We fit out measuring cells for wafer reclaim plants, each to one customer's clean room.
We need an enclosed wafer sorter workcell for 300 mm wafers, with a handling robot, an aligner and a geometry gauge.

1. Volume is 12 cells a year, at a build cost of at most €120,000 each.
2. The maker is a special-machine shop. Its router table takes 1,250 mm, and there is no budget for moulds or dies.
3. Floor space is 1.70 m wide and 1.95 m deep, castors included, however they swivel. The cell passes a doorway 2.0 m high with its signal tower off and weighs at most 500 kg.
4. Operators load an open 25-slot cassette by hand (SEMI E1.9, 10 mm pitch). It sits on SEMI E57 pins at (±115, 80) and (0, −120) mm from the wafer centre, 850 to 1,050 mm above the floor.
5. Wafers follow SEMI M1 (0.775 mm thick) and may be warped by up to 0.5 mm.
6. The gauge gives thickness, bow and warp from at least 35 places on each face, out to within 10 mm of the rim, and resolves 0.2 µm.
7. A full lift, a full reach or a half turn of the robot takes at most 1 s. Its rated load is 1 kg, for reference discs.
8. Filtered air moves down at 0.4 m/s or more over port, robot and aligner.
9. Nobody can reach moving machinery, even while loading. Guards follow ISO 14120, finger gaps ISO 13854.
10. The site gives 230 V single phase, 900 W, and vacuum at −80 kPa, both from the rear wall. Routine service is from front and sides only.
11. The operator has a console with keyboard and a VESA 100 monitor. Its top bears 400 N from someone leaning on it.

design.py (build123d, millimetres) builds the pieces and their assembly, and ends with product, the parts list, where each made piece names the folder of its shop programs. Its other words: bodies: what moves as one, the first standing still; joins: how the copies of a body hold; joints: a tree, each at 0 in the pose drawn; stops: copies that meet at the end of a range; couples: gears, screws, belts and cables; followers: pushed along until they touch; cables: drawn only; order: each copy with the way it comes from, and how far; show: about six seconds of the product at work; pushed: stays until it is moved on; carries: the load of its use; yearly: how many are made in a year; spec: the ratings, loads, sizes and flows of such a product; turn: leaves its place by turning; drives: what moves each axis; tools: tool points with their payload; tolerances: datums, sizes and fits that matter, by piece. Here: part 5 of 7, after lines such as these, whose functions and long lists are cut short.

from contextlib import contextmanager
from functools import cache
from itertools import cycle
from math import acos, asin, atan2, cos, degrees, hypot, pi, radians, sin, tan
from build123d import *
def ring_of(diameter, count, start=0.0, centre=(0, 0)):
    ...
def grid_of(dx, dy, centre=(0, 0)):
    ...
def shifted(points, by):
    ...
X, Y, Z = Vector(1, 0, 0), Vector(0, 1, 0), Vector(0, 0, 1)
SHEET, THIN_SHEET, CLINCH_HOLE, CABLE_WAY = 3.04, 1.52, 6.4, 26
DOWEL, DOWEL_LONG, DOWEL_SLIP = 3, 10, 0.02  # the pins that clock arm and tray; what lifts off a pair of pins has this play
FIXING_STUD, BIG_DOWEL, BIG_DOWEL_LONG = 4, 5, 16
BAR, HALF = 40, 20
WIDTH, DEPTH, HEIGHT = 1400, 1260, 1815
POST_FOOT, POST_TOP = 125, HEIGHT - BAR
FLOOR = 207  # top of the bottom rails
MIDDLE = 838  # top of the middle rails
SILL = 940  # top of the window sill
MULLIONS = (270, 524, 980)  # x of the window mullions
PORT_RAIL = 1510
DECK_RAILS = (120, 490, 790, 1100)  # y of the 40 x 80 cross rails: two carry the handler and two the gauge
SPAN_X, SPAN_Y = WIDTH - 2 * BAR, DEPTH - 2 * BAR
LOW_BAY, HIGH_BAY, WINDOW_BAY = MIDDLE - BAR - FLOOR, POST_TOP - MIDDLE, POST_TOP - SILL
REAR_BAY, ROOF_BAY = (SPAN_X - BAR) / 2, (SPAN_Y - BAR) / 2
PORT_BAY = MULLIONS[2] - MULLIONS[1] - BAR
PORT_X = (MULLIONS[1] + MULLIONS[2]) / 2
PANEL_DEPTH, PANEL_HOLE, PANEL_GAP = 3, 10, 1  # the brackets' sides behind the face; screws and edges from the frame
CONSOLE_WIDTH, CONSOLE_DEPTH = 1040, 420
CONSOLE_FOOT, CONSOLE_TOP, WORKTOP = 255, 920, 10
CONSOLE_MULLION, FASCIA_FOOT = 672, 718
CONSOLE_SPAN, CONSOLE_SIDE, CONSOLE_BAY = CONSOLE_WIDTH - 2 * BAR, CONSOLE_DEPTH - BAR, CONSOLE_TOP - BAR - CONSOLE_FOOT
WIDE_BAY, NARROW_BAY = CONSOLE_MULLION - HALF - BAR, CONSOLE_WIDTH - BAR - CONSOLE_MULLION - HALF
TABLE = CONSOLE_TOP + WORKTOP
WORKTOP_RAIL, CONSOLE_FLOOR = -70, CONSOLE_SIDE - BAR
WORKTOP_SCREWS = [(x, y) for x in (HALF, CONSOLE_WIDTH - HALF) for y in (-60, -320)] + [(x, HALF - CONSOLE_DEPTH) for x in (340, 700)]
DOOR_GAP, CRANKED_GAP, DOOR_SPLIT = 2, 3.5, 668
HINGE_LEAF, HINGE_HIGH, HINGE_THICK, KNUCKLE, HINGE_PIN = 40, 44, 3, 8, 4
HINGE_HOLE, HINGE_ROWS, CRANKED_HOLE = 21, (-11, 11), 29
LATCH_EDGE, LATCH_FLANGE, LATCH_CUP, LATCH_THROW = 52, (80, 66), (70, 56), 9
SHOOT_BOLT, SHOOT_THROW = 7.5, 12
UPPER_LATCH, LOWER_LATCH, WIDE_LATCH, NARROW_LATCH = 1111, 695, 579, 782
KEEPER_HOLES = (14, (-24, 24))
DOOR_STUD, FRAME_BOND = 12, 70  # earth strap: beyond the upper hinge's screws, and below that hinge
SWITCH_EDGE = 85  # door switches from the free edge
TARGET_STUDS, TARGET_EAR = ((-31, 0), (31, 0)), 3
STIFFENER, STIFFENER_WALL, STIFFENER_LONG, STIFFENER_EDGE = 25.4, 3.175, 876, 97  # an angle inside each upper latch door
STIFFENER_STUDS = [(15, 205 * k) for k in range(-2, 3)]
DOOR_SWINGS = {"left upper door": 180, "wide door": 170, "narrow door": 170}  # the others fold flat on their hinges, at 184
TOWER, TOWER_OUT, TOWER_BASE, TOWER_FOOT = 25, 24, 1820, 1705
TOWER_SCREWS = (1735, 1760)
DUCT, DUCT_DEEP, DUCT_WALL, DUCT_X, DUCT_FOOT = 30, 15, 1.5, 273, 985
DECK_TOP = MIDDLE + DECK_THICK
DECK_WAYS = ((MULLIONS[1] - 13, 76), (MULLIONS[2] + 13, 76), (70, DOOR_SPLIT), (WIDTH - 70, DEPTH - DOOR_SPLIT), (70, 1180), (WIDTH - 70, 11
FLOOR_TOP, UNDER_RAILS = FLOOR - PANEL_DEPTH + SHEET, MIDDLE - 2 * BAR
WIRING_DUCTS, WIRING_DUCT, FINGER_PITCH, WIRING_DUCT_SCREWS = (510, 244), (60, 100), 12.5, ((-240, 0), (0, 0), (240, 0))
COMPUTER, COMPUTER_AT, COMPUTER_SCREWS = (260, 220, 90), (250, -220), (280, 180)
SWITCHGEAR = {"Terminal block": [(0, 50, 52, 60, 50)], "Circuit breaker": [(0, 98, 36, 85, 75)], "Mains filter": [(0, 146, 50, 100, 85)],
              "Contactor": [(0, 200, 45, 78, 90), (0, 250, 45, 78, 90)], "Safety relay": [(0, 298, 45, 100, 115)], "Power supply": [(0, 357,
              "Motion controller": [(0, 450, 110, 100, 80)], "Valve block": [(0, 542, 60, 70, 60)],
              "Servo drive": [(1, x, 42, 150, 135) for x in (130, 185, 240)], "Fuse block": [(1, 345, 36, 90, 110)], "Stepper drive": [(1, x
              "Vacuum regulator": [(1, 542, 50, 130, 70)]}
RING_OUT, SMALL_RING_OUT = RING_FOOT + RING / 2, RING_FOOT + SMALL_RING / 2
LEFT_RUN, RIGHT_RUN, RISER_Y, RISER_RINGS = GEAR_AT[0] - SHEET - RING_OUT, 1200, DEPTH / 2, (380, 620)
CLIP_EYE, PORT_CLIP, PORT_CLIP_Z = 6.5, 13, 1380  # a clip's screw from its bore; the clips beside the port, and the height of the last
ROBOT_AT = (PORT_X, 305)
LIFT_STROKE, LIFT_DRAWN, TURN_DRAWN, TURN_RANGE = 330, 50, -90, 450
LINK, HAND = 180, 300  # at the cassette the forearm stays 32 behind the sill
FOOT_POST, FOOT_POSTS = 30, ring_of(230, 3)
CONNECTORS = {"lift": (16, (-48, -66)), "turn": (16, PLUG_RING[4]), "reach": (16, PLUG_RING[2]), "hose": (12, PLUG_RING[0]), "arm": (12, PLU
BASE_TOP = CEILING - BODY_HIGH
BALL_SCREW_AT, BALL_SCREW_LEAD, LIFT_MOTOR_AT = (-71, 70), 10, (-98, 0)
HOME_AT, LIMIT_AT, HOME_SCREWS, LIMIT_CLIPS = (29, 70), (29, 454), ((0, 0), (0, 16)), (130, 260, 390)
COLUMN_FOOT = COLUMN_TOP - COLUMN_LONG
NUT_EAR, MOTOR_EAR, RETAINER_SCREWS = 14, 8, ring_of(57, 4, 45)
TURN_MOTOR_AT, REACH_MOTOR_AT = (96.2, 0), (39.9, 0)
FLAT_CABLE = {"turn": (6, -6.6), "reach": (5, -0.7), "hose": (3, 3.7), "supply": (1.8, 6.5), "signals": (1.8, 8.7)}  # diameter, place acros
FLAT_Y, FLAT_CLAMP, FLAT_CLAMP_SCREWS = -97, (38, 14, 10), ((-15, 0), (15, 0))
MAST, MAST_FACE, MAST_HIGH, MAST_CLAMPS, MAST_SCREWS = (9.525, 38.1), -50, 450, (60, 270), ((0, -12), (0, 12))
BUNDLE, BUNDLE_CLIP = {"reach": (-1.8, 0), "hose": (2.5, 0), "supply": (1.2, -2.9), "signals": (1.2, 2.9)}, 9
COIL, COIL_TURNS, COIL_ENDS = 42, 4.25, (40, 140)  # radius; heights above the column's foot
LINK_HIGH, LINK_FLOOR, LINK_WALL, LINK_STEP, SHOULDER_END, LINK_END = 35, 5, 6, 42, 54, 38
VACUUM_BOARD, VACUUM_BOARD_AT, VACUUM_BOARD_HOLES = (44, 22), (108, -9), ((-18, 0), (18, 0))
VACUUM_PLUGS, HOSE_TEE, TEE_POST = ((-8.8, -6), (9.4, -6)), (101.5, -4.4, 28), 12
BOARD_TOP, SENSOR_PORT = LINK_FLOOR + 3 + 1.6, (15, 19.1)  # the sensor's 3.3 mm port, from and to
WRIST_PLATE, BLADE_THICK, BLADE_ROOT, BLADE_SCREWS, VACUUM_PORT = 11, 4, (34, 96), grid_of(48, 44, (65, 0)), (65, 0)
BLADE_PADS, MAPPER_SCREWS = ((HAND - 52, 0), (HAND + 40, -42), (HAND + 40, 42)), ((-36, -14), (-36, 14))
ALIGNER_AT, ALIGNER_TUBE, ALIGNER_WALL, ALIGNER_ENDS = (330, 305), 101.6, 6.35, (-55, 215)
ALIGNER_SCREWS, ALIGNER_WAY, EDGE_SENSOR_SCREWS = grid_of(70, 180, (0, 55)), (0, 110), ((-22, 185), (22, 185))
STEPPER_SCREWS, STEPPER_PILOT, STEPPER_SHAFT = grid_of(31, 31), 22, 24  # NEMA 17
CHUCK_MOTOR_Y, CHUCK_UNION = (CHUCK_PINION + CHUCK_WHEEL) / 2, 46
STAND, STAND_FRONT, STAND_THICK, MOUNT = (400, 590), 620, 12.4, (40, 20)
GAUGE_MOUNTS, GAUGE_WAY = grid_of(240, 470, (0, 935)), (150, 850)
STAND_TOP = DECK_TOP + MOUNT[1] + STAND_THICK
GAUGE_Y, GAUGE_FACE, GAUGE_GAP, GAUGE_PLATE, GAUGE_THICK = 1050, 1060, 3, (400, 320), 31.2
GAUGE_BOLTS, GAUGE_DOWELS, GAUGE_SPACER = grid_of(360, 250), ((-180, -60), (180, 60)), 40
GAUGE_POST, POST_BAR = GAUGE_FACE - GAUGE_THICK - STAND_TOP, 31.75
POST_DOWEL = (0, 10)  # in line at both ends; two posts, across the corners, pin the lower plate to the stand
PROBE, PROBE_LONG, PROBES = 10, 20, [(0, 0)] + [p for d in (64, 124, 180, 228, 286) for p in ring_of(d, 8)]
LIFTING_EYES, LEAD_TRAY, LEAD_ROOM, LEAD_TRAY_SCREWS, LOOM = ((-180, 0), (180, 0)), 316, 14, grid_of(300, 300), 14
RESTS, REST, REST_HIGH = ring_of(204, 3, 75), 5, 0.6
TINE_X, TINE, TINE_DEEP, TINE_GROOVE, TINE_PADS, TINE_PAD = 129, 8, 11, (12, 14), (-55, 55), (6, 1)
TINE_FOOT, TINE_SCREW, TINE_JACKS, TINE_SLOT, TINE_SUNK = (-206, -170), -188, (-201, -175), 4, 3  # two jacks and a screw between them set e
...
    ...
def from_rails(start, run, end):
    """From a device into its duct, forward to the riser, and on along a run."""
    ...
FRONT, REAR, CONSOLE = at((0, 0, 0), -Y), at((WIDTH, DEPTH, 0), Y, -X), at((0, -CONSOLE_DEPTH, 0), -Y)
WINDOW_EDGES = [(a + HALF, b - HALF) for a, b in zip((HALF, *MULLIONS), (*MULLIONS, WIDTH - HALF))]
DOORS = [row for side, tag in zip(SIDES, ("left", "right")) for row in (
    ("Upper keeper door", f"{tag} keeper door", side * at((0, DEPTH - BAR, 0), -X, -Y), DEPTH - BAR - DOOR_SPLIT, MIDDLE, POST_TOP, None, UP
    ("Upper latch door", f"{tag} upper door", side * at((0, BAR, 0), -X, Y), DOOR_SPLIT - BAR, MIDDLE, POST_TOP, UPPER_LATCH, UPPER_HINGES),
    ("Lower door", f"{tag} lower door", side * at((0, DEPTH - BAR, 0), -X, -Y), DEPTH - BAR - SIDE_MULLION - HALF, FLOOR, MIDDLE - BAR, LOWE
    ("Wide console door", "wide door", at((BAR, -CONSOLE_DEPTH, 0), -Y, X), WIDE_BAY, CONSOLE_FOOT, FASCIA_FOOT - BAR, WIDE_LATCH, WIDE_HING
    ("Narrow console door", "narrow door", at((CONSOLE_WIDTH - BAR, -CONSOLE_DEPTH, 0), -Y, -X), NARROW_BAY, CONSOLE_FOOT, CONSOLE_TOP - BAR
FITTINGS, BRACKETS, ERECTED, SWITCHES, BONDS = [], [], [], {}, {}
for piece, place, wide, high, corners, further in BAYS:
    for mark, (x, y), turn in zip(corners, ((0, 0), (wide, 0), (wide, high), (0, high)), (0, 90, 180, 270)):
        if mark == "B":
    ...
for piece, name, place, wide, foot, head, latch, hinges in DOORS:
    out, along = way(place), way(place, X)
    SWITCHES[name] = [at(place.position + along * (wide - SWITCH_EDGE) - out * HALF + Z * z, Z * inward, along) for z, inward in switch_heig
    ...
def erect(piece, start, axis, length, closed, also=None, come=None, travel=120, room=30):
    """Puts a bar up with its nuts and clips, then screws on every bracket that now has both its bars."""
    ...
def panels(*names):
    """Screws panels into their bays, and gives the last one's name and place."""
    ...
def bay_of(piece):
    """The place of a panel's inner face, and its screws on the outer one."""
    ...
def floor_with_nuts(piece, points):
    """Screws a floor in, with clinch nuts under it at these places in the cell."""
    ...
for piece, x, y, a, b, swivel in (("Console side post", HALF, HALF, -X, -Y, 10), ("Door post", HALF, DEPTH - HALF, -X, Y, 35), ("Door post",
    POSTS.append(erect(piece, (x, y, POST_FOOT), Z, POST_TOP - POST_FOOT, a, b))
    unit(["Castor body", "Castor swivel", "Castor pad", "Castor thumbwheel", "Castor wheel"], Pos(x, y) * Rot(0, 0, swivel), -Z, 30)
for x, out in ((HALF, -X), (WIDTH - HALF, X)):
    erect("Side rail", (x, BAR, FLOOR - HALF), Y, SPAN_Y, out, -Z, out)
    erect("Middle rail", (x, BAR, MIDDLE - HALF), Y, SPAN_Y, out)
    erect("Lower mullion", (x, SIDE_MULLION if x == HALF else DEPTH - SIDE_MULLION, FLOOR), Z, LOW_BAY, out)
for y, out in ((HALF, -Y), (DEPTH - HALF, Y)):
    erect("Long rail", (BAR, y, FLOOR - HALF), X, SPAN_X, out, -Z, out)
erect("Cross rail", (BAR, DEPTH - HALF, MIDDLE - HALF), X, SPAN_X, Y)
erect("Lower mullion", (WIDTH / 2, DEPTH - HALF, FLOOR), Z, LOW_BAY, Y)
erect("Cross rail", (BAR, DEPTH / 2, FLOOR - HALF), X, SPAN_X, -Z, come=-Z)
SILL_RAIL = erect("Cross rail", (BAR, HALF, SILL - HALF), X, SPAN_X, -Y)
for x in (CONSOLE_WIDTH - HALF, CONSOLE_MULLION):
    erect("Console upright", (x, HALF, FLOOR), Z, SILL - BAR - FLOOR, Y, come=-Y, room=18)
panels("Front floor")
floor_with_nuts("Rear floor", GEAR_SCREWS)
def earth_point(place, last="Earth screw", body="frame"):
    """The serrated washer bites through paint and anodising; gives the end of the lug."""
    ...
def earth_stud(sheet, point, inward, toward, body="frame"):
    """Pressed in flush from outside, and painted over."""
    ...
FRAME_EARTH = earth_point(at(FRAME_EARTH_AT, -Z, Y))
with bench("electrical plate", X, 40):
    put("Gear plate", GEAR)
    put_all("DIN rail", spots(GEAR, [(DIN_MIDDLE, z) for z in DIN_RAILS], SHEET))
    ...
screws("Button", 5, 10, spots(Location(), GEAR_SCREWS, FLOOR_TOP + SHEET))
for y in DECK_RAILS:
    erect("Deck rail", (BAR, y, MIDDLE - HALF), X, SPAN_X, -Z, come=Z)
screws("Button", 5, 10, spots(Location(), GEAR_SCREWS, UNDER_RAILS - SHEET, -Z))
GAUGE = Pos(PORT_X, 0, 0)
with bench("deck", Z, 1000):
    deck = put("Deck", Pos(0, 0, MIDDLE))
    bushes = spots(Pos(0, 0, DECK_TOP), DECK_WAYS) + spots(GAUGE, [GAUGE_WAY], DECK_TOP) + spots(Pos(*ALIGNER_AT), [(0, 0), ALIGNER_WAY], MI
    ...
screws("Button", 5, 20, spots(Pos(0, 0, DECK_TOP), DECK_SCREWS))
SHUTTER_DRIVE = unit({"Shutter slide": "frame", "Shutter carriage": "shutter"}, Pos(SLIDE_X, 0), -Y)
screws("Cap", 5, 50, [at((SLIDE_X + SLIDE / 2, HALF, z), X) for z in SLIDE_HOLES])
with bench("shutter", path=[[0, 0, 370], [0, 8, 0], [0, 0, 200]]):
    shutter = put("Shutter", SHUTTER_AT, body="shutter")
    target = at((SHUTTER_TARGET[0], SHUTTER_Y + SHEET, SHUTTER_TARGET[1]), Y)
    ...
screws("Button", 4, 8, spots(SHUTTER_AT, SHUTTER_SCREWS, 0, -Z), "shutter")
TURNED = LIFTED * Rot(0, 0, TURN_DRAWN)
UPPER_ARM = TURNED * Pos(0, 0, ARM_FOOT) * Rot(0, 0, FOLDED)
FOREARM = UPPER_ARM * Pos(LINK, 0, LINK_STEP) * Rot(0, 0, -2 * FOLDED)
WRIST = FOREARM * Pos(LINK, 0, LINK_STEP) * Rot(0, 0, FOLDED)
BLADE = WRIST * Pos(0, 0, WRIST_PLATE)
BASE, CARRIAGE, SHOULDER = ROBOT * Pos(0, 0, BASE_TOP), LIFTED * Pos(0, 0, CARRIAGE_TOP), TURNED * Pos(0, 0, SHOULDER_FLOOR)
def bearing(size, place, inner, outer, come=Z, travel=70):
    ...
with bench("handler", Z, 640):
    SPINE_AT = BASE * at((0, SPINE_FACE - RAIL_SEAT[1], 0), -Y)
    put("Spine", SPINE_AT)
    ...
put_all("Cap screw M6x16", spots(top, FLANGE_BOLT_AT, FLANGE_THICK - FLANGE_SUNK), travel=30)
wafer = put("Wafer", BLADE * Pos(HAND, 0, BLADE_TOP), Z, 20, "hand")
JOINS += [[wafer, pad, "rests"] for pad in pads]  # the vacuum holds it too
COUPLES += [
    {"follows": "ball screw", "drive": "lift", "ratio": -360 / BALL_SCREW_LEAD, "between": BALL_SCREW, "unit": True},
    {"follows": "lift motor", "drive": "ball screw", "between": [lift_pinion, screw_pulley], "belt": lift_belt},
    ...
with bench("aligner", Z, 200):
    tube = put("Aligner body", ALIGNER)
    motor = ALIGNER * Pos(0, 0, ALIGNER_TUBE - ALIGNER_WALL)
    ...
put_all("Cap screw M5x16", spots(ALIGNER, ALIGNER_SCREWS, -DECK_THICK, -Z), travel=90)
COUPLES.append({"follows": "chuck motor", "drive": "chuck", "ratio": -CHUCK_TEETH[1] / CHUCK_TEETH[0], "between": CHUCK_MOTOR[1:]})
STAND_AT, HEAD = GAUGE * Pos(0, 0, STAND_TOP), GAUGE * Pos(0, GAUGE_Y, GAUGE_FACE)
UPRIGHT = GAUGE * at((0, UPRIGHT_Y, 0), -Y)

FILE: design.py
with bench("gauge stand", Z, 300):
    stand = put("Gauge stand", STAND_AT)
    join(put_all("Cable bush", spots(STAND_AT, [GAUGE_WAY])), stand, "press")
    drawer_stops = [dowel("Drawer stop", place, stand) for place in spots(STAND_AT, DRAWER_STOPS, -8)]
    put_all("Drawer rail", spots(STAND_AT, [(x, DRAWER_RAIL_ENDS[0]) for x in DRAWER_RAILS]))
    screws("Cap", 3, 10, spots(STAND_AT, drawer_rail_screws(), 3.5))
    put("Home sensor", STAND_AT * Pos(*END_SWITCH_AT), Z)
    screws("Cap", 3, 16, spots(STAND_AT, shifted(HOME_SCREWS, END_SWITCH_AT), 8.5))
    for x in DRAWER_RAILS:
        put("Drawer block", STAND_AT * Pos(x, DRAWER_BLOCK_Y), Y, 70, "drawer")
    plate = STAND_AT * Pos(0, 0, SMALL_RAIL_HIGH)
    with bench("drawer", Z, 100):
        drawer_plate = put("Drawer plate", plate, body="drawer")
        join(put_all("Tray dowel", spots(plate, [(x, UPRIGHT_Y + 5) for x in UPRIGHT_DOWELS], DRAWER_PLATE - DOWEL_LONG / 2), "drawer"), drawer_plate, "press")
        upright = put("Drawer upright", UPRIGHT, Z, 30, "drawer")
        post = UPRIGHT * at((52, CAM_LEAD_POST, -5), X)
        put("Foot post", post, X, 20, "drawer")
        DRAWER_CLIP = clip(5, facing(spot(post, z=FOOT_POST), X, Z), "drawer")
        screws("Cap", 4, 12, spots(plate, [(x, UPRIGHT_Y + 5) for x in UPRIGHT_SCREWS], 4.5, -Z), "drawer")
        nut = GAUGE * at((0, UPRIGHT_Y + 10, LEAD_SCREW_Z), Y)
        LEAD_NUT = put("Lead nut", nut, Y, 30, "drawer")
        screws("Cap", 3, 10, spots(nut, ring_of(16, 4, 45), 3.5), "drawer")
        CAM_AT = UPRIGHT * Pos(CAM_X, CAM_Z, -10)
        CAM_MOTOR = unit({"Cam motor": "drawer", "Cam motor shaft": "cam"}, CAM_AT, Y, 40)
        screws("Cap", 3, 10, spots(CAM_AT, STEPPER_SCREWS, 6), "drawer")
        cam = put("Tray cam", CAM_AT * Pos(0, -CAM_THROW, 12), -Y, 30, "cam")
        cam_dog, = screws("Set", 4, 20, [CAM_AT * at((22, 0, 17), X)], "cam")
        cam_stops = [dowel("Cam stop", place, upright, "drawer") for place in spots(UPRIGHT, CAM_STOPS, -6)]
        guide = UPRIGHT * Pos(TRAY_GUIDE_X, TRAY_BLOCK_Z)
        put("Tray rail", UPRIGHT * Pos(TRAY_GUIDE_X, TRAY_RAIL_FOOT), -Y, 30, "drawer")
        screws("Cap", 3, 10, spots(UPRIGHT, [(TRAY_GUIDE_X, TRAY_RAIL_FOOT + z) for z in TRAY_RAIL_HOLES], 3.5), "drawer")
        put("Tray block", guide, Z, 70, "tray")
        slide = put("Tray slide", guide * Pos(0, 0, SMALL_RAIL_HIGH), -Y, 30, "tray")
        join(put_all("Tray dowel", spots(GAUGE * Pos(0, GAUGE_Y), on_slide(SLIDE_DOWELS), YOKE_FOOT - DOWEL_LONG / 2), "tray"), slide, "press")
        screws("Cap", 3, 10, spots(guide, SMALL_BLOCK_HOLES, SMALL_RAIL_HIGH + BLOCK_GRIP), "tray")
    screws("Cap", 3, 10, spots(plate, drawer_block_screws(), BLOCK_GRIP), "drawer")
    with bench("drawer drive", Y, 500):
        put("Drawer motor block", GAUGE * at((0, DRAWER_MOTOR_Y - 10, LEAD_SCREW_Z), Y, -X))
        motor = GAUGE * at((0, DRAWER_MOTOR_Y, LEAD_SCREW_Z), -Y)
        DRAWER_MOTOR = [copy_of("Drawer motor", motor), copy_of("Lead screw", motor, "lead screw"), LEAD_NUT]
        step(DRAWER_MOTOR[:2], Y, 500)
        screws("Cap", 3, 10, spots(motor, STEPPER_SCREWS, 6))
    with bench("lead screw bearing", -Y, 30):  # pressed into its block on the bench, then slid onto the greased journal
        place = GAUGE * at((0, LEAD_SCREW_END, LEAD_SCREW_Z), Y, -X)
        holder = put("Drawer bearing block", place)
        join(bearing("625", place * Pos(0, 0, 5), "lead screw", "frame", Y)[1], holder, "press")
    screws("Cap", 4, 20, spots(STAND_AT, end_block_screws(), -STAND_THICK, -Z))
    STAND_CLIPS = [clip(bore, STAND_AT * facing((*point, 0), Z, toward)) for bore, point, toward in ((5, CAM_LEAD_CLIP, -X), (3, END_SWITCH_CLIP, X))]
    put("Probe converter", STAND_AT, Z)
    screws("Button", 5, 10, spots(STAND_AT, CONVERTER_SCREWS, 2))
    for k, place in enumerate(spots(STAND_AT, shifted(GAUGE_BOLTS, (0, GAUGE_Y)))):
        with bench(f"gauge post {k + 1}", Z, 40):
            post = put("Gauge post", place)
            for z, out in ((BIG_DOWEL_LONG / 2, -Z), (GAUGE_POST - BIG_DOWEL_LONG / 2, Z)) if k % 3 == 0 else ():
                dowel("Post dowel", place * at((*POST_DOWEL, z), out), post)
    screws("Cap", 8, 25, spots(STAND_AT, shifted(GAUGE_BOLTS, (0, GAUGE_Y)), -STAND_THICK, -Z))
    yoke = GAUGE * Pos(0, GAUGE_Y, YOKE_FOOT)
    with bench("yoke", Z, 30):
        yoke_copy = put("Tray yoke", yoke, body="tray")
        screws("Set", 4, 8, spots(yoke, [(x, y) for x in (-TINE_X, TINE_X) for y in TINE_JACKS], YOKE_THICK - TINE_SUNK - 8, -Z), "tray")
    screws("Cap", 4, 12, spots(yoke, on_slide(SLIDE_SCREWS), YOKE_THICK - 4.5), "tray")
put_all("Cap screw M8x20", spots(STAND_AT, GAUGE_MOUNTS), travel=200)
with bench("lower head", Z, 100):
    lower = put("Lower gauge plate", HEAD)
    join(put_all("Probe", spots(HEAD, PROBES)), lower, "glue")
    join(put_all("Wafer rest", spots(HEAD, RESTS)) + put_all("Gauge dowel", spots(HEAD, GAUGE_DOWELS, -19)), lower, "press")
    put_all("Lead tray spacer", spots(HEAD, LEAD_TRAY_SCREWS, -GAUGE_THICK, -Z))
    place = HEAD * Pos(0, 0, -GAUGE_THICK - LEAD_ROOM - THIN_SHEET)
    with bench("lead tray", -Z, 30):
        tray = put("Lead tray", place)
        join(put_all("Cable bush", spots(place, [(CONVERTER_SCREWS[0][0], 0)], THIN_SHEET)), tray, "press")
    screws("Button", 4, 25, spots(place, LEAD_TRAY_SCREWS, 0, -Z))
put_all("Gauge spacer", spots(HEAD, [(x, 0) for x, _ in GAUGE_DOWELS]))
for x in (-TINE_X, TINE_X):
    tine = put("Tine", yoke * at((x, 0, YOKE_THICK), X), Z, 60, "tray")
    join(put_all("Tine pad", spots(yoke, [(x, y) for y in TINE_PADS], YOKE_THICK + TINE_TOP), "tray"), tine, "glue")
screws("Cap", 4, 16, spots(yoke, [(x, TINE_SCREW) for x in (-TINE_X, TINE_X)], 0, -Z), "tray")
with bench("upper head", Z, 100):
    upper = put("Upper gauge plate", HEAD * at((0, 0, GAUGE_GAP), -Z))
    join(put_all("Probe", spots(HEAD, PROBES, GAUGE_GAP, -Z)), upper, "glue")
screws("Cap", 8, 80, spots(HEAD, GAUGE_BOLTS, GAUGE_GAP + GAUGE_THICK))
with bench("hood", Z, 400):
    put("Gauge hood", GAUGE * Pos(0, 0, DECK_TOP))
    put("Hood front", GAUGE * Pos(0, HOOD_ENDS[0], DECK_TOP), -Y, 40)
    heads = [GAUGE * at((side * HOOD / 2, HOOD_ENDS[0] + HOOD_FRONT_HOLE, DECK_TOP + z), X * side) for side in (-1, 1) for z in HOOD_FRONT_SCREWS]
    screws("Button", 3, 6, heads)
    put_all("Nut M3", [head * at((0, 0, -2 * THIN_SHEET), -Z) for head in heads])
screws("Button", 5, 10, spots(GAUGE, HOOD_SCREWS, DECK_TOP + THIN_SHEET))
joint("drawer", "slide", "frame", "drawer", spot(STAND_AT, DRAWER_RAILS[0], DRAWER_BLOCK_Y, 6), -Y, [-OVERRUN, DRAWER_TRAVEL + OVERRUN])
joint("lead screw", "hinge", "frame", "lead screw", motor.position, -Y)
joint("cam", "hinge", "drawer", "cam", CAM_AT.position, Y, [0, 180])
joint("tray", "slide", "drawer", "tray", spot(guide, z=6), Z, [0, 2 * CAM_THROW])
COUPLES.append({"follows": "lead screw", "drive": "drawer", "ratio": -360 / LEAD_SCREW_LEAD, "between": DRAWER_MOTOR[1:], "unit": True})

# 6. Roof frame and window mullions
for x, out in ((HALF, -X), (WIDTH - HALF, X)):
    erect("Side rail", (x, BAR, HEIGHT - HALF), Y, SPAN_Y, out, Z, Z)
for y, out in ((HALF, -Y), (DEPTH - HALF, Y)):
    erect("Long rail", (BAR, y, HEIGHT - HALF), X, SPAN_X, out, Z, Z)

for x, y, turn in ((WIDTH - HALF, DEPTH - HALF, 0), (HALF, DEPTH - HALF, 90), (HALF, HALF, 180), (WIDTH - HALF, HALF, 270)):
    place = Pos(x, y, HEIGHT - HALF) * Rot(0, 0, turn)
    cube = put("Corner cube", place, Z)
    put_all("Button screw M8x20", [place * at(out * (6 - HALF), out) for out in (X, Y, Z)], travel=60)
    join(put_all("Cube cap", [place * at(out * HALF, out) for out in (X, Y, Z) if (turn, out) != (180, Y)]), cube, "press")  # the tower covers the twelfth
erect("Cross rail", (BAR, DEPTH / 2, HEIGHT - HALF), X, SPAN_X, Z)
erect("Rear mullion", (WIDTH / 2, DEPTH - HALF, MIDDLE), Z, HIGH_BAY, Y)
WINDOW_MULLIONS = [erect(piece, (x, HALF, SILL), Z, WINDOW_BAY, -Y) for piece, x in zip(("Window mullion", "Monitor mullion", "Window mullion"), MULLIONS)]
erect("Port rail", (WINDOW_EDGES[2][0], HALF, PORT_RAIL), X, PORT_BAY, -Y)
for x, turn in zip(MULLIONS[1:], (0, 180)):
    put("Shutter guide", Pos(x, BAR, GUIDE_Z) * Rot(0, turn, 0), Y, 20)
PORT_CLIPS = [[clip(PORT_CLIP, facing((x, BAR + GUIDE_THICK, GUIDE_Z + z), Y, outward), m=5, length=20) for z in GUIDE_SCREWS] + [clip(PORT_CLIP, facing((x, BAR, PORT_CLIP_Z), Y, outward), m=5, length=10)]
              for x, outward in zip(MULLIONS[1:], (-X, X))]
for x in MULLIONS[::2]:
    erect("Filter hanger", (x, DEPTH / 2, POST_TOP - FILTER_HANGER), Z, FILTER_HANGER, Y, come=-Z)
    erect("Filter bearer", (x, BAR, FILTER_FRAME - HALF), Y, ROOF_BAY, Z, come=X)
for y in FILTER_RAILS:
    erect("Filter rail", (MULLIONS[0] + HALF, y, FILTER_FRAME - HALF), X, FILTER_SPAN, Z, come=-Z)

# 7. Console
for x, out in ((HALF, -X), (CONSOLE_WIDTH - HALF, X)):
    erect("Console round side rail", (x, -CONSOLE_SIDE, CONSOLE_FOOT - HALF), Y, CONSOLE_SIDE, out, -Z, -Y)
    erect("Console side rail", (x, -CONSOLE_SIDE, CONSOLE_TOP - HALF), Y, CONSOLE_SIDE, out, come=-Y)
    post = erect("Console post", (x, HALF - CONSOLE_DEPTH, CONSOLE_FOOT), Z, CONSOLE_TOP - CONSOLE_FOOT, out, -Y, -Y)
    join(put("Ball corner", Pos(x, HALF - CONSOLE_DEPTH, CONSOLE_FOOT) * Rot(0, 0, 180 if x == HALF else 270), -Z), post, "press")
erect("Console round front rail", (BAR, HALF - CONSOLE_DEPTH, CONSOLE_FOOT - HALF), X, CONSOLE_SPAN, -Y, -Z, -Y)
erect("Console rear rail", (BAR, -HALF, CONSOLE_FOOT - HALF), X, CONSOLE_SPAN, -Z, come=-Z, travel=60)  # shuts the electrical bay under the console
floor_with_nuts("Console floor", grid_of(*COMPUTER_SCREWS, COMPUTER_AT))
COMPUTER_FOOT = Pos(*COMPUTER_AT, CONSOLE_FOOT - PANEL_DEPTH + SHEET)
put("Computer", COMPUTER_FOOT, Z)
screws("Button", 5, 10, spots(COMPUTER_FOOT, grid_of(*COMPUTER_SCREWS), 3))
erect("Console front rail", (BAR, HALF - CONSOLE_DEPTH, CONSOLE_TOP - HALF), X, CONSOLE_SPAN, -Y)
erect("Console mullion", (CONSOLE_MULLION, HALF - CONSOLE_DEPTH, CONSOLE_FOOT), Z, CONSOLE_BAY, -Y)
erect("Fascia rail", (BAR, HALF - CONSOLE_DEPTH, FASCIA_FOOT - HALF), X, WIDE_BAY, -Y)
erect("Worktop cross rail", (CONSOLE_MULLION, -CONSOLE_SIDE, CONSOLE_TOP - HALF), Y, CONSOLE_SIDE, Z, room=90)
for piece, x, length in (("Long worktop rail", BAR, WIDE_BAY), ("Short worktop rail", CONSOLE_MULLION + HALF, NARROW_BAY)):
    erect(piece, (x, WORKTOP_RAIL, CONSOLE_TOP - HALF), X, length, Z)

FASCIA, heads = bay_of("Fascia")
with bench("fascia", -Y, 160):
    FASCIA_EARTH = earth_stud(put("Fascia", FASCIA), spot(FASCIA, *FASCIA_STUD, SHEET), Y, -Z)
    for (x, y), parts in zip(WELLS, (["Stop button base", "Stop button head"], ["Main switch base", "Main switch lock"])):
        put("Switch well", FASCIA * Pos(x, y), Y)
        screws("Button", 3, 10, spots(FASCIA, grid_of(WELL_SCREWS, WELL_SCREWS, (x, y)), SHEET))
        base, _ = fit_through(parts, "Panel nut M22", FASCIA * Pos(x, y, -WELL_DEEP), 4)
    join(put("Main switch shroud", FASCIA * Pos(*WELLS[1], -WELL_DEEP), Y), base, "press")
    for piece, nut, points in (("Red lamp", "Panel nut M12", LAMPS[:1]), ("Green lamp", "Panel nut M12", LAMPS[1:]), ("Start button", "Panel nut M16", [START_BUTTON]), ("Square button", "Panel nut M22", SQUARE_BUTTONS)):
        for place in spots(FASCIA, points, SHEET):
            fit_through([piece], nut, place, SHEET)
    for piece, middle, points, length, thick in (("Switch guard", GUARD_AT, GUARD_SCREWS, GUARD_POST, THIN_SHEET), ("Panel board", BOARD_AT, BOARD_SCREWS, BOARD_POST, BOARD_THICK)):
        put_all(f"Spacer post M3x{length}", spots(FASCIA, points, 0, -Z))
        screws("Button", 3, 10, spots(FASCIA, points, SHEET))
        put(piece, FASCIA * at((*middle, -length), -Z), Y)
        screws("Button", 3, 6, spots(FASCIA, points, -length - thick, -Z))
screws("Button", 5, 10, heads)

with bench("worktop", Z - Y * 0.1, 80):
    WORKTOP_COPY = put("Worktop", Pos(0, 0, CONSOLE_TOP))
    join(put("Cable bush", Pos(*WORKTOP_WAY, TABLE), Z, 20), WORKTOP_COPY, "press")
    NEST = Pos(*CASSETTE_AT[:2], TABLE)
    PINS = put_all("Cassette pin", spots(NEST, CASSETTE_PINS))
    screws("Button", 5, 16, spots(NEST, CASSETTE_PINS, -WORKTOP, -Z))
    for parts, point in ((["Cassette sensor"], CASSETTE_SENSOR), (["Cassette switch", "Cassette switch plunger"], CASSETTE_SWITCH), (["Protrusion sensor"], PROTRUSION_BEAM)):
        fit_through(parts, "Panel nut M12", NEST * Pos(*point), WORKTOP)
screws("Countersunk", 5, 20, spots(Pos(0, 0, TABLE), WORKTOP_SCREWS))

# 8. Doors
STRAPS, BOLTS = {}, []
for piece, name, hung, wide, foot, head, latch, hinges in DOORS:
    out, along, cranked = way(hung), way(hung, X), "console" in piece
    axis, bolt = along.cross(out), hung.position + along * wide - way(hung) * HALF
    swing_in = {"turn": {"at": xyz(bolt), "axis": xyz(axis), "angle": -2.5}, "path": [xyz(along * -9), xyz(out * 80)]} if latch else {}
    bond = earth_point(facing(BONDS[name], along, -Z))
    with bench(name, None if latch else out, 80, **swing_in):
        door = put(piece, Pos(0, 0, (foot + head) / 2) * hung, body=name)
        STRAPS[name] = bond, earth_stud(door, hung.position + along * (hinge_holes(piece) + DOOR_STUD) + Z * hinges[1], -out, -Z, name)
        for z, inward in switch_heights(piece, foot, head):
            target = Pos(along * (wide - SWITCH_EDGE) + Z * (z + 11 * inward)) * hung
            on_studs("Door switch target", target, door, spots(target, TARGET_STUDS, 0, -Z), TARGET_EAR, name)
        if piece == "Upper latch door":
            place = at(hung.position + along * (wide - STIFFENER_EDGE) - out * SHEET + Z * (foot + head) / 2, axis, -along)
            on_studs("Door stiffener", place, door, [place * at((x, -SHEET, z), Y) for x, z in STIFFENER_STUDS], STIFFENER_WALL, name)
        if latch:
            place = Pos(along * (wide - LATCH_EDGE) + Z * latch) * hung
            housing, slider = unit({"Latch housing": name, "Latch slider": f"{name} latch"}, place, path=[xyz(out * 13.1), xyz(along * -26), xyz(out * 40)])
            join(housing, door, "snap")
        else:
            place = Pos(along * (wide - KEEPER_HOLES[0]) + Z * UPPER_LATCH) * hung
            put("Keeper", place * Pos(0, 0, -SHEET), -out, body=name)
            screws("Button", 5, 10, spots(place, [(0, dz) for dz in KEEPER_HOLES[1]]), name)
    for z in hinges:
        leaf = Pos(along * (0 if cranked else DOOR_GAP / 2) + Z * z) * hung
        unit({"Cranked frame leaf": "frame", "Cranked door leaf": name} if cranked else {"Hinge frame leaf": "frame", "Hinge door leaf": name}, leaf, out, 50)
        holes = [(CRANKED_HOLE if cranked else HINGE_HOLE, y) for y in HINGE_ROWS]
        screws("Countersunk", 5, 12, spots(leaf, holes, HINGE_THICK), name)
        put_all("Nut M5", spots(leaf, holes, -SHEET, -Z), name, 60)
        if cranked:
            step([copy_of("Countersunk screw M5x12", leaf * at((HINGE_THICK, y, -HALF), X)) for y in HINGE_ROWS], path=[xyz(along * 16), xyz(out * -80)])
        else:
            screws("Countersunk", 5, 12, spots(leaf, [(-HINGE_HOLE, y) for y in HINGE_ROWS], HINGE_THICK))
    first = {f"{name} latch": LATCH_THROW} if latch else {name.replace("keeper", "upper") + " latch": LATCH_THROW, name.replace("keeper", "upper"): 60}
    for end, z, up in () if latch else (("top", head, Z), ("bottom", foot, -Z)):
        shot = facing(hung.position + along * (wide - PANEL_HOLE) + Z * z - up * PANEL_HOLE, out, up)
        pair = unit({"Shoot bolt": f"{name} {end} bolt", "Shoot bolt housing": name}, shot, path=[xyz(up * -25), xyz(along * 40), xyz(out * 100)])
        screws("Button", 5, 10, [shot], name)
        BOLTS.append((f"{name} {end} bolt", "slide", name, f"{name} {end} bolt", spot(shot, z=-HALF), -up, [0, SHOOT_THROW], pair))
        first[f"{name} {end} bolt"] = SHOOT_THROW
    joint(name, "hinge", "frame", name, spot(leaf, KNUCKLE / 2 if cranked else 0, 0, KNUCKLE / 2), axis, [0, DOOR_SWINGS.get(name, 184)], after=first, holds_by="hand")  # shut, the switch's magnet holds it
    if latch:
        joint(f"{name} latch", "slide", name, f"{name} latch", place.position, -along, [0, LATCH_THROW], holds_by=[slider, housing])
for *words, pair in BOLTS:
    joint(*words, holds_by=pair)

# 9. Panels and windows
SERVICE, heads = bay_of("Service panel")
with bench("service panel", Y, 100):
    SERVICE_EARTH = earth_stud(put("Service panel", SERVICE), spot(SERVICE, *SERVICE_STUD, SHEET), -Y, Z)
    fit_through(["Mains gland"], "Panel nut M20", SERVICE * Pos(*GLAND_AT, SHEET), SHEET)
    fit_through(["Vacuum inlet"], "Panel nut M12", SERVICE * Pos(*VACUUM_INLET_AT, SHEET), SHEET)
screws("Button", 5, 10, heads)
FAN_PANEL, heads = bay_of("Fan panel")
with bench("fan panel", X, 100):
    put("Fan panel", FAN_PANEL)
    put("Fan", FAN_PANEL * at((*FAN_AT, 0), -Z), -X)
    screws("Button", 4, 12, spots(FAN_PANEL, grid_of(FAN_SCREWS, FAN_SCREWS, FAN_AT), SHEET))
screws("Button", 5, 10, heads)
PORT, heads = bay_of("Port plate")
with bench("port plate", -Y, 40):
    put("Port plate", PORT)
    for place in spots(FRONT, PORT_SENSORS, -PANEL_DEPTH):
        put("Port sensor", place * Pos(0, 0, SHEET), -Y)
        screws("Button", 3, 8, spots(place, [(0, -16), (0, 16)], 0, -Z))
screws("Button", 5, 10, heads)
join(put("Sill lip", Pos(PORT_X, 0, SILL), Z, 10), SILL_RAIL, "glue")
ROOF, heads = bay_of("Filter roof panel")
with bench("filter fan", Z, 160):
    put("Filter roof panel", ROOF)
    put("Filter fan", ROOF * Pos(*FILTER_FAN_AT), -Z)
    screws("Button", 5, 10, spots(ROOF, shifted(FILTER_FAN_SCREWS, FILTER_FAN_AT), SHEET))
screws("Button", 5, 10, heads)
carrier, _ = panels("Touch panel carrier")
case, screen = unit(["Touch panel case", "Touch screen"], FRONT * Pos(PORT_X, TOUCH_Z, SHEET - PANEL_DEPTH), -Y)
JOINS += [[case, carrier, "snap"], [screen, case, "glue"]]
panels("Side panel", "Vent panel", "Rear panel", "Front panel", "Console side panel", "Roof panel", "First window", "Second window", "Port window", "Fourth window")

# 10. Tower, duct, screens and cassette
TOWER_AT = Pos(HALF, 0, TOWER_BASE)
names = [copy_of("Tower bracket", TOWER_AT)] + [copy_of(piece, TOWER_AT * Pos(0, -TOWER_OUT)) for piece in ("Tower base", "Tower blue tier", "Tower green tier", "Tower amber tier", "Tower red tier", "Tower buzzer", "Tower cap")]
step(names, -Y)
put_all("Cap screw M4x10", [at((HALF, -5, z), -Y) for z in TOWER_SCREWS], travel=60)
join(put("Tower cover", TOWER_AT, -Y, 50), names[0], "press")
DUCT_Z = HEIGHT - 2 - DUCT / 2
join(put("Top duct", at((BAR - 2, -DUCT_DEEP / 2, DUCT_Z), X, -Z), -Y), "Long rail-3", "glue")  # both ducts on 1 mm foam tape, which is not drawn
join(put("Down duct", at((DUCT_X, -DUCT_DEEP / 2, DUCT_FOOT), Z, -X), -Y), WINDOW_MULLIONS[0], "glue")
SCREEN = at(MONITOR_AT, -Y)
with bench("monitor", -Y, 100):
    unit(["Monitor case", "Monitor screen"], SCREEN)
    put("Monitor arm", SCREEN, Y)
    screws("Button", 4, 10, spots(SCREEN, grid_of(VESA, VESA), -48, -Z))
screws("Button", 5, 16, [at((MULLIONS[1], -6, MONITOR_AT[2] + dz), -Y) for dz in ARM_FOOT_SCREWS])
join([put("Keyboard", Pos(*KEYBOARD_AT, TABLE), Z), put("Mouse", Pos(*MOUSE_AT, TABLE) * Rot(0, 0, -12), Z)], WORKTOP_COPY, "rests")
CASSETTE = Pos(*CASSETTE_AT)
names = [copy_of(piece, CASSETTE) for piece in ("Cassette shell", "Cassette left shelves", "Cassette right shelves", "Cassette left handle", "Cassette right handle")] + [copy_of("Cassette comb", CASSETTE * Rot(0, 0, turn)) for turn in (-69, -111)]
step(names, Z, 40)
JOINS += [[names[0], pin, "rests"] for pin in PINS]

# Electrics
# Rail    Source                                      Feeds
# 230 V   gland, main switch, 10 A breaker with 30 mA RCD, filter    computer 0.4 A, monitor 0.1 A, filter fan 0.7 A, 24 V supply 1.2 A, and through both contactors three servo drives, 5 A at peak
# 24 V    supply, 10 A, then the fuse block           3 A: controller, with valves, panel board, touch panel and arm; 2 A: safety relay, with contactor coils, curtain and coded switches; 1 A each: probe converter, fan; 6 A: through the contactors' third pole the stepper drives
# 5 V     computer's USB; regulator on the vacuum board   keyboard and mouse; vacuum sensor
# Load                                    Driver or input                    Cable
# Lift servo, encoder and brake           Servo drive-1, its brake output    7 mm hybrid, through the connector plate and the base
# Turn servo and encoder                  Servo drive-2                      6 mm hybrid, in the flat cable
# Reach servo and encoder                 Servo drive-3                      5 mm hybrid, in the flat cable, up the turn shaft and through the coil
# Chuck, drawer and cam steppers          Stepper drive-1 to -3              5 mm hybrid with the encoder's pairs; the cam is homed against its stop
# Shutter stepper, encoder and brake      Stepper drive-4, its brake output  5 mm hybrid
# Vacuum board and mapping sensor         controller inputs                  two pairs, then 2.5 mm, through the hollow pins
# Home, limit, edge and port sensors      controller inputs                  3 and 4 mm; the lift's two share four cores, and cut its torque before either buffer
# Cassette and protrusion sensors         panel board                        4 mm, three cores
# Probes                                  converter, then computer           two looms; 5 mm data and 3 mm supply
# Stop button, door switches, curtain     both channels of the safety relay: the drives ramp down in 0.1 s, then the contactors drop and the brakes close
# Shutter switch; start button's second contact   safety relay: mode; reset  4 mm; 3 mm
# Cassette switch; cassette sensor's second output   safety relay: muting   4 mm each
# Safe position of turn and of reach      from Servo drive-2 and -3 to the safety relay: muting   3 mm each, two channels
# Safety relay                            controller: status; servo and stepper drives: safe inputs   3 mm; 4 mm
# Tower, lamps, buttons                   panel board, on the controller     4 mm and 3 mm; 6 mm to the controller
# Fan, which blows out; filter fan        fuse block; mains filter           two cores; 6 mm
# Monitor; touch panel                    filter and computer; panel board and computer   5 mm mains and video; 5 mm supply and 4 mm data
# Earth                                   terminal block                     3 mm, each to its own screw or stud on plate, deck, frame, fascia and service panel; a strap to each door
# The brackets' slot nuts cut the anodising and bond the bars to each other; the servos' leads carry their own earth. The lead to the main switch has four cores, there and back.
# The handler turns, and runs at speed, only behind the shut shutter. While that is open the drives hold the turn, and limit lift and reach to 250 mm/s.
# Lift and turn never move together, which keeps the cell's draw under 900 W.
# In the port the arm keeps 25 from sill and port plate (ISO 13854). The reach gives 35 N there at its peak; the lift's torque must stay within 50 N of the weight that it carries, or its brake closes.
# The shutter closes with 70 N at most, less its own 20, and 0.1 J: under the 75 N and 4 J of ISO 14120. A broken curtain stops it within 13 of its soft edge's 25, and sends it down again.
# The curtain covers the whole port at 14 mm, without blanking. The safety relay alone mutes it, for 4 s at most and only in the limited mode,
# while switch and sensor both report a seated cassette, the turn faces the port and the reach has left its folded place.
# The handler unplugs at its connector plate; each lead is drawn in one length through its plug and socket
MAINS, MOTOR, SIGNAL, HOSE, EARTH = "black rubber", "orange rubber", "grey rubber", "blue plastic", "#7ab52a plastic"
RX, RY = ROBOT_AT
HUNG, UNDER_WORKTOP, WAY = UNDER_RAILS - RING_OUT, CONSOLE_TOP - BAR - RING_OUT, Vector(PORT_X + GAUGE_WAY[0], GAUGE_WAY[1], 0)
RISER_TOP = (LEFT_RUN, RISER_Y, HUNG)
FORKS = [[RISER_TOP, (LEFT_RUN, y + 80, HUNG), (LEFT_RUN + 80, y, HUNG)] for y in DECK_RAILS[:2]]
# The runs of rings, from the riser at the electrical plate; the servos' leads keep to the floor, away from the gauge's
RUNS = {"left": [RISER_TOP, (LEFT_RUN, None, HUNG)],
        "front": [*FORKS[0], (None, DECK_RAILS[0], HUNG)],
        "gauge": [*FORKS[1], (WAY.X, DECK_RAILS[1], HUNG), (WAY.X, None, HUNG)],
        "right": [*FORKS[1], (RIGHT_RUN, DECK_RAILS[1], HUNG), (RIGHT_RUN, None, HUNG)],
        "console": [RISER_TOP, (LEFT_RUN, WORKTOP_RAIL, HUNG), (LEFT_RUN, WORKTOP_RAIL, UNDER_WORKTOP), (None, WORKTOP_RAIL, UNDER_WORKTOP)],
        "computer": [RISER_TOP, (LEFT_RUN, HALF, HUNG), (BAR + RING_OUT, HALF, HUNG), (BAR + RING_OUT, HALF, None)],
        "floor": [(LEFT_RUN, RISER_Y, WIRING_DUCTS[1]), (LEFT_RUN + 80, RISER_Y, FLOOR + RING_OUT), (None, RISER_Y, FLOOR + RING_OUT)]}
RELAY = iter([terminal("Safety relay", -1, across=across, out=out) for across in (0, -12, 12) for out in range(14, 92, 11)])

# Mains, 24 V and earth
inlet, vacuum = (Vector(spot(SERVICE, *point)) for point in (GLAND_AT, VACUUM_INLET_AT))
lead(8, MAINS, *from_rails(terminal("Terminal block", -1, across=-12, out=22), "right", with_(inlet, y=1190)), with_(inlet, y=DEPTH + 40))
lead(3, EARTH, *from_rails(terminal("Terminal block", -1, across=-2, out=30), "right", with_(SERVICE_EARTH, y=1200, z=400)), with_(SERVICE_EARTH, z=400), SERVICE_EARTH)
switch, stop = (Vector(spot(FASCIA, *well, -WELL_DEEP - deep)) for well, deep in zip(WELLS[::-1], (40, 34)))
lead(8, MAINS, *from_rails(terminal("Terminal block", -1, across=12, out=22), "console", with_(switch, y=-220)), switch)
lead(3, EARTH, *from_rails(terminal("Terminal block", -1, across=2, out=30), "console", with_(FASCIA_EARTH, y=-200, z=UNDER_WORKTOP)), with_(FASCIA_EARTH, y=-320, z=730), with_(FASCIA_EARTH, z=730), FASCIA_EARTH)
lead(3, EARTH, terminal("Terminal block", 1, across=-10, out=10), PLATE_EARTH - Z * 15, PLATE_EARTH)
start = terminal("Terminal block", 1, across=-20, out=30)
lead(3, EARTH, start, with_(start, z=740), with_(FRAME_EARTH, x=start.X), FRAME_EARTH)
start = terminal("Terminal block", 1, across=20, out=32)
lead(3, EARTH, start, with_(DECK_EARTH, x=start.X), DECK_EARTH)
for name, (bond, lug) in STRAPS.items():
    lead(3, EARTH, bond, bond - Z * 70, name, with_(lug, z=bond.Z - 70), lug)
chain = ["Terminal block", "Circuit breaker", "Mains filter", "Contactor"]
for a, b in zip(chain, chain[1:]):
    jumper(4, MAINS, terminal(a, 1, across=8, out=25), terminal(b, 1, across=-10, out=25), 713)
jumper(4, MAINS, terminal("Mains filter", 1, across=12, out=55), terminal("Power supply", 1, across=-15, out=55), 725)
jumper(4, MAINS, terminal("Contactor", 1, 1, -14, 25), terminal("Safety relay", 1, out=25), 710)
jumper(3, SIGNAL, terminal("Contactor", 1, 0, 12, 70), terminal("Safety relay", 1, out=70), 705)
jumper(3, SIGNAL, terminal("Motion controller", 1, across=40, out=30), terminal("Valve block", 1, out=30), 710)
jumper(4, MAINS, terminal("Contactor", -1, 0), terminal("Contactor", -1, 1, -12))
jumper(5, SIGNAL, terminal("Power supply", -1, across=20, out=20), terminal("Fuse block", 1, across=-8, out=20))
jumper(4, SIGNAL, terminal("Fuse block", 1, across=5, out=35), terminal("Motion controller", -1, across=-48, out=35))
jumper(3, SIGNAL, terminal("Fuse block", 1, across=-8, out=70), next(RELAY))
jumper(3, SIGNAL, next(RELAY), terminal("Motion controller", -1, across=-36, out=12))
jumper(4, SIGNAL, next(RELAY), terminal("Servo drive", 1, 2, -2, 50))
jumper(4, SIGNAL, next(RELAY), terminal("Stepper drive", 1, 3, 4, 55))
for k in (1, 2):
    jumper(3, SIGNAL, terminal("Servo drive", 1, k, 12, 85), next(RELAY))
jumper(4, SIGNAL, terminal("Fuse block", 1, across=-8, out=32), terminal("Contactor", -1, 1, 12, 28))
jumper(5, MAINS, terminal("Contactor", -1, 1, 0, 62), terminal("Servo drive", 1, 0, -12, 62))
jumper(4, SIGNAL, terminal("Contactor", -1, 1, 12, 45), terminal("Stepper drive", 1, 0, -8, 45))
jumper(4, SIGNAL, terminal("Motion controller", -1, across=-38, out=22), terminal("Servo drive", 1, 2, 12, 20))
jumper(4, SIGNAL, terminal("Motion controller", -1, across=40, out=18), terminal("Stepper drive", 1, 2, 0, 18))
for piece in ("Servo drive", "Stepper drive"):  # supply, bus and safe inputs go from drive to drive
    for k, out in enumerate((29, 61, 29)[:len(SWITCHGEAR[piece]) - 1]):
        jumper(4, MAINS, terminal(piece, 1, k, 0, out), terminal(piece, 1, k + 1, 0, out))
for colour, apart in (("red rubber", 0), (MAINS, 4)):
    fan = Vector(spot(FAN_PANEL, FAN_AT[0] + apart, FAN_AT[1] + 60, -12))
    lead(2, colour, *from_rails(terminal("Fuse block", 1, across=4 + apart, out=88), "right", with_(fan, x=RIGHT_RUN + 10, z=650)), with_(fan, z=650), fan)


# Computer
def port(across):
    """The last two corners of a lead to the computer's back."""
    socket = Vector(spot(COMPUTER_FOOT, across, COMPUTER[1] / 2, COMPUTER[2] / 2))
    return with_(socket, y=HALF), socket


def from_computer(across, run, end):
    behind, socket = port(across)
    return [socket, *tied(behind, [*RUNS["computer"][:0:-1], *run], end)]


for d, finish, start, across in ((6, MAINS, terminal("Mains filter", -1, across=-10, out=55), -100), (4, SIGNAL, terminal("Motion controller", -1, across=-25, out=50), -60)):
    behind, socket = port(across)
    lead(d, finish, *from_rails(start, "computer", behind), socket)


# Handler
def under_robot(start, connector, top, aside=0):
    """Along the floor, and up through a connector to a height above the base."""
    point, low = Vector(RX + aside, RY) + Vector(*CONNECTORS[connector][1]), FLOOR - BAR + 8
    return [*from_rails(start, "floor", with_(point, y=RISER_Y - 70, z=FLOOR + RING_OUT)), with_(point, y=RISER_Y - 150, z=low), with_(point, z=low), with_(point, z=BASE_TOP + top)]


def flat_cable(name, top):
    """Over the base, up the mast and over the rolling bend, which rises half as far as the lift, down through the moving clamp."""
    across, middle = FLAT_CABLE[name][1], FLAT_CLAMP[2] / 2
    foot, held = Vector(spot(BASE, MAST_FACE + middle, FLAT_Y + across, top)), Vector(spot(MOVING_CLAMP, across, 0, middle))
    centre = with_((foot + held) / 2, z=held.Z + FLAT_CLAMP[1] + (LIFT_STROKE - LIFT_DRAWN) / 2)
    bend = [centre + Vector(-x, 0, z) for x, z in ring_of((held.X - foot.X) / cos(radians(15)), 12, 15)[:6]]
    return [spot(BASE, -10, -70, top), foot, *bend, "carriage", held + Z * FLAT_CLAMP[1]]


def to_column(name, top):
    """On through the clip under the turn shaft, up the shaft, and round the coil to the clip that turns with the column."""
    (a, b), flat, count = BUNDLE[name], flat_cable(name, top), round(12 * COIL_TURNS)
    bore, (low, high) = SHAFT_CLIP + Vector(a, b), (COLUMN_FOOT + z + a for z in COIL_ENDS)
    corners = ring_of(2 * (COIL + b) / cos(radians(15)), 12, 165 - 30 * count)
    coil = [spot(TURNED, *corners[k % 12], low + (high - low) * k / count) for k in range(count + 1)]
    return [*flat, with_(flat[-1], z=bore.Z - 28 + a), with_(bore, z=bore.Z - 28 + a), with_(bore, z=coil[0][2]), *coil[:count // 2], "column", *coil[count // 2:], spot(TURNED, -COIL - b, -36, high)]


plug = Vector(spot(BASE, LIFT_MOTOR_AT[0] + 10, -37, 80))
lead(7, MOTOR, *under_robot(terminal("Servo drive", -1, 0, -5, 60), "lift", 80), plug)
plug, flat = Vector(spot(CARRIAGE, TURN_MOTOR_AT[0], -7, -MOTOR_EAR - 134)), flat_cable("turn", 8)
lead(6, MOTOR, *under_robot(terminal("Servo drive", -1, 1, out=60), "turn", 8), *flat, with_(flat[-1], z=plug.Z + 20), with_(flat[-1], y=RY - 55, z=plug.Z + 20), plug - Y * 32, plug)
plug = Vector(spot(SHOULDER, *REACH_MOTOR_AT, -131))
lead(5, MOTOR, *under_robot(terminal("Servo drive", -1, 2, out=60), "reach", 14), *to_column("reach", 14), plug - Z * 40, plug, bend=2.8)

def up_the_arm(side):
    """Hose and lead lie side by side in the pins: the corners as far as the vacuum board, and from there to the wrist."""
    over, low, between = LINK_HIGH - 3.6, LINK_FLOOR + 2.6, side - 9.5  # between the strands of the forearm's belt
    first = [spot(UPPER_ARM, 0, side, -200), spot(UPPER_ARM, 0, side, 10), "upper arm", spot(UPPER_ARM, 0, side, over), spot(UPPER_ARM, 62, side, over)]
    second = [spot(UPPER_ARM, 152, side, low), spot(UPPER_ARM, LINK, side, low), spot(FOREARM, 0, side, 10), "forearm", spot(FOREARM, 0, side, over), spot(FOREARM, 26, side, over), spot(FOREARM, 60, between, over),
              spot(FOREARM, 100, between, over), spot(FOREARM, 134, between, low), spot(FOREARM, 154, side, low), spot(FOREARM, LINK, side, low), spot(WRIST, 0, side, 0)]
    return first, second


def tee(x=0, z=0):
    return spot(UPPER_ARM * Pos(*HOSE_TEE), x, 0, z)


first, second = up_the_arm(1.9)
lead(3, HOSE, *under_robot(terminal("Valve block", -1, across=-17, out=30), "hose", 18), *to_column("hose", 18), *first, tee(-16), tee(16), spot(UPPER_ARM, 134, 4, 20), *second,
     "hand", spot(BLADE, 0, 1.9, 42), spot(BLADE, VACUUM_PORT[0], 0, 42), spot(BLADE, *VACUUM_PORT, BLADE_THICK + 20))
lead(5, "white rubber", tee(z=-2.6), with_(Vector(tee()), z=UPPER_ARM.position.Z + SENSOR_PORT[0]), body="upper arm")  # silicone, 3 mm bore: 4 mm over both the barb and the sensor's port
for name, side, apart in (("supply", -0.6, 0), ("signals", -2.5, 2)):
    first, _ = up_the_arm(side)
    start, plug = terminal("Motion controller", -1, across=-11 - apart, out=55), (VACUUM_BOARD_AT[0] + VACUUM_PLUGS[0][0] + 1 - apart, VACUUM_BOARD_AT[1] + VACUUM_PLUGS[0][1])
    lead(1.8, SIGNAL, *under_robot(start, "arm", 21 + apart, 1 - apart), *to_column(name, 21 + apart), *first, spot(UPPER_ARM, *plug, LINK_HIGH - 3.6), spot(UPPER_ARM, *plug, 14))
_, second = up_the_arm(-1.9)
plug, end = shifted(VACUUM_PLUGS, VACUUM_BOARD_AT)[1], MAPPER_SCREWS[0][0]
lead(2.5, SIGNAL, spot(UPPER_ARM, *plug, 14), spot(UPPER_ARM, *plug, 27), spot(UPPER_ARM, 138, -8, 20), *second, "hand", spot(BLADE, 0, -1.9, 26), spot(BLADE, end, 0, 26), spot(MAPPER_AT, end, 0, 18), body="upper arm")
home, limit = (Vector(spot(place, 0, -6, 6)) for place in (HOME, LIMIT))
lead(3, SIGNAL, *under_robot(terminal("Motion controller", -1, out=55), "home", 4), with_(home, z=BASE_TOP + 4), home)
side = Vector(spot(HOME, 6, 8, 6))
lead(3, SIGNAL, limit, limit - Z * 12, with_(limit, x=SPINE_CLIPS[-1].X) - Z * 30, SPINE_CLIPS[-1] + Z * 12, SPINE_CLIPS[0] - Z * 14, side + Vector(20, 0, 20), side + X * 20, side)
plug = Vector(SLIDE_X + SLIDE / 2, HALF, SLIDE_ENDS[0] - 60)
lead(5, MOTOR, *from_rails(terminal("Stepper drive", -1, 3), "floor", Vector(930, RISER_Y - 70, FLOOR + RING_OUT)), Vector(930, RISER_Y - 150, FLOOR - BAR + 6), Vector(930, 130, FLOOR - BAR + 6), plug + X * 70, plug)

# Vacuum, aligner and gauge
lead(6, HOSE, *from_rails(terminal("Vacuum regulator", -1, across=-5, out=35), "right", with_(vacuum, y=1180)), with_(vacuum, y=DEPTH + 40))
lead(6, HOSE, terminal("Vacuum regulator", 1, out=35), terminal("Valve block", -1, out=35))
AX, AY = ALIGNER_AT
motor_end, hole = DECK_TOP + ALIGNER_TUBE - ALIGNER_WALL - CHUCK_UNION, Vector(AX, AY + ALIGNER_WAY[1], HUNG)
lead(4, HOSE, *from_rails(terminal("Valve block", -1, across=20, out=30), "left", Vector(AX, AY, HUNG)), Vector(AX, AY, motor_end))
lead(5, MOTOR, *from_rails(terminal("Stepper drive", -1, 0), "left", hole + X * 5), with_(hole + X * 5, z=motor_end + 12), Vector(AX + 5, AY + CHUCK_MOTOR_Y + 21, motor_end + 12))
lead(4, SIGNAL, *from_rails(terminal("Motion controller", -1, across=13, out=55), "left", hole - X * 5), with_(hole - X * 5, z=DECK_TOP + 45), Vector(AX, AY + 185, DECK_TOP + 45), Vector(AX, AY + 185, DECK_TOP + ALIGNER_TUBE))
hole = WAY + Vector(6, 5, MIDDLE - BAR)
lead(5, MOTOR, *from_rails(terminal("Stepper drive", -1, 1), "gauge", hole), with_(hole, z=STAND_TOP + 24), Vector(PORT_X + 157, 1135, STAND_TOP + 24), Vector(PORT_X + 21, 1135, STAND_TOP + 24 + 18))
hole, plug, held = WAY + Vector(-6, 5, MIDDLE - BAR), with_(spot(CAM_AT, 21, 0, -28), z=DRAWER_CLIP.Z), STAND_CLIPS[0]
centre = with_(held, y=DRAWER_CLIP.Y - DRAWER_TRAVEL / 2 - 15, z=(held.Z + DRAWER_CLIP.Z) / 2)
bend = [centre + Vector(0, -y, -z) for z, y in ring_of((DRAWER_CLIP.Z - held.Z) / cos(radians(15)), 12, 15)[:6]]
lead(5, MOTOR, *from_rails(terminal("Stepper drive", -1, 2), "gauge", hole), with_(hole, z=STAND_TOP + 20), held + Vector(30, 34, 6), held + Y * 34, *bend, "drawer", DRAWER_CLIP - Y * 12, with_(DRAWER_CLIP, y=plug.Y), plug)
hole, converter = WAY + Vector(6, -5, MIDDLE - BAR), Vector(PORT_X + CONVERTER_SCREWS[0][0], CONVERTER_SCREWS[0][1] + 10, STAND_TOP + 70)
lead(5, SIGNAL, *from_computer(-30, RUNS["gauge"][1:], hole), with_(hole, z=converter.Z), with_(converter, y=WAY.Y + 40), converter)
supply = converter + Vector(-14, 0, -20)
lead(3, SIGNAL, *from_rails(terminal("Fuse block", 1, across=-8, out=88), "gauge", with_(WAY, z=MIDDLE - BAR)), with_(WAY, z=supply.Z), with_(supply, y=WAY.Y + 45), supply)
top = Vector(converter.X, GAUGE_Y, STAND_TOP + 100)
lead(LOOM, SIGNAL, top, with_(top, z=GAUGE_FACE - GAUGE_THICK))
start, over = Vector(converter.X, CONVERTER_SCREWS[1][1] - 10, STAND_TOP + 70), GAUGE_FACE + GAUGE_GAP + GAUGE_THICK
lead(LOOM, SIGNAL, start, with_(start, y=DEPTH - 24), with_(start, y=DEPTH - 24, z=over + 40), with_(start, y=1150, z=over + 40), with_(start, y=GAUGE_Y + 30, z=over + LOOM / 2))
hole, held = WAY + Vector(-6, -5, MIDDLE - BAR), STAND_CLIPS[1]
lead(3, SIGNAL, *from_rails(terminal("Motion controller", -1, across=25, out=55), "gauge", hole), with_(hole, z=STAND_TOP + 12), with_(held, y=905), with_(held, y=1080),
     Vector(PORT_X + END_SWITCH_AT[0], 1080, held.Z), Vector(PORT_X + END_SWITCH_AT[0], END_SWITCH_AT[1] + 36, STAND_TOP + 6))


# Console, screens and tower
def to_plug(point, y):
    """The last two corners of a lead that comes from behind to a plug of the panel board."""
    plug = Vector(spot(PLACES["Panel board"][0], point[0] + 1.25, point[1], BOARD_THICK + 8))
    return [with_(plug, y=y), plug]


behind, plug = to_plug(CONTROLLER_PLUG, -220)
lead(6, SIGNAL, *from_rails(terminal("Motion controller", -1, across=48, out=50), "console", behind), plug)
lead(4, SIGNAL, *from_rails(next(RELAY), "console", Vector(280, -200, UNDER_WORKTOP)), with_(stop, y=-270, z=715), with_(stop, y=stop.Y + 15, z=715), with_(stop, y=stop.Y + 15), stop)
tail = Vector(spot(FASCIA, *START_BUTTON, -25)) - Z * 4
lead(3, SIGNAL, *from_rails(next(RELAY), "console", with_(tail, y=-200, z=UNDER_WORKTOP)), with_(tail, y=-280, z=720), with_(tail, y=-350, z=720), with_(tail, y=-350), tail)
for point, deep, plug, y in zip((*LAMPS, START_BUTTON), (21, 21, 21, 25), LAMP_PLUGS + INPUT_PLUGS, (-333, -337, -341, -335)):
    tail = Vector(spot(FASCIA, *point, -deep))
    lead(3, SIGNAL, tail, with_(tail, y=y), with_(tail, x=535, y=y), *to_plug(plug, y))
for point, plug in zip(SQUARE_BUTTONS[::-1], INPUT_PLUGS[1:]):
    tail = Vector(spot(FASCIA, point[0] - 11, point[1], -20))
    lead(3, SIGNAL, tail, tail - X * 20, with_(tail - X * 20, y=-346), *to_plug(plug, -346))
grommet = Vector(*WORKTOP_WAY, TABLE)


def up_the_duct(dx, dy):
    """Through the worktop to the duct's foot."""
    return [grommet + Vector(dx, dy, -70), grommet + Vector(dx, dy, 14), Vector(DUCT_X + dx, -DUCT_DEEP / 2, DUCT_FOOT - 12)]


def beside_the_port(k, dx, dy):
    """Through the deck and the clips behind a mullion, clear of the shutter, to above its top."""
    hole, (first, *_, last) = Vector(*DECK_WAYS[k]), PORT_CLIPS[k]
    corners = [with_(hole, z=HUNG + 10), with_(hole, z=DECK_TOP + 20), first - Z * 30, with_(first, z=last.Z - 38), last - Z * 12, last + Z * (40 + 2 * dx)]
    return [corner + Vector(dx, dy) for corner in corners]


lead(4, MAINS, *to_plug(TOWER_PLUG, -260)[::-1], *up_the_duct(7, 4), Vector(DUCT_X + 7, -DUCT_DEEP / 2, DUCT_Z), Vector(HALF + 17, -DUCT_DEEP / 2, DUCT_Z))
ACROSS = [(None, HALF, HUNG)]
back, (below, *above) = Vector(DUCT_X + 2, MONITOR_AT[1] + 44, MONITOR_LEAD + 4), up_the_duct(2, 5)
lead(5, MAINS, *from_computer(0, ACROSS, below), *above, with_(back, y=-DUCT_DEEP / 2), back)
back, (below, *above) = with_(back, x=DUCT_X - 3.5), up_the_duct(-3.5, 5)
lead(5, MAINS, *from_rails(terminal("Mains filter", -1, across=10, out=55), "left", below), *above, with_(back, y=-DUCT_DEEP / 2), back)
lead(3, MAINS, *from_computer(30, ACROSS, grommet + Vector(4, -6, -70)), grommet + Vector(4, -6, 42), Vector(KEYBOARD_AT[0] + 50, -90, TABLE + 38), Vector(KEYBOARD_AT[0] + 60, KEYBOARD_AT[1] + KEYBOARD[1] / 2 - 2, TABLE + 16), bend=9)
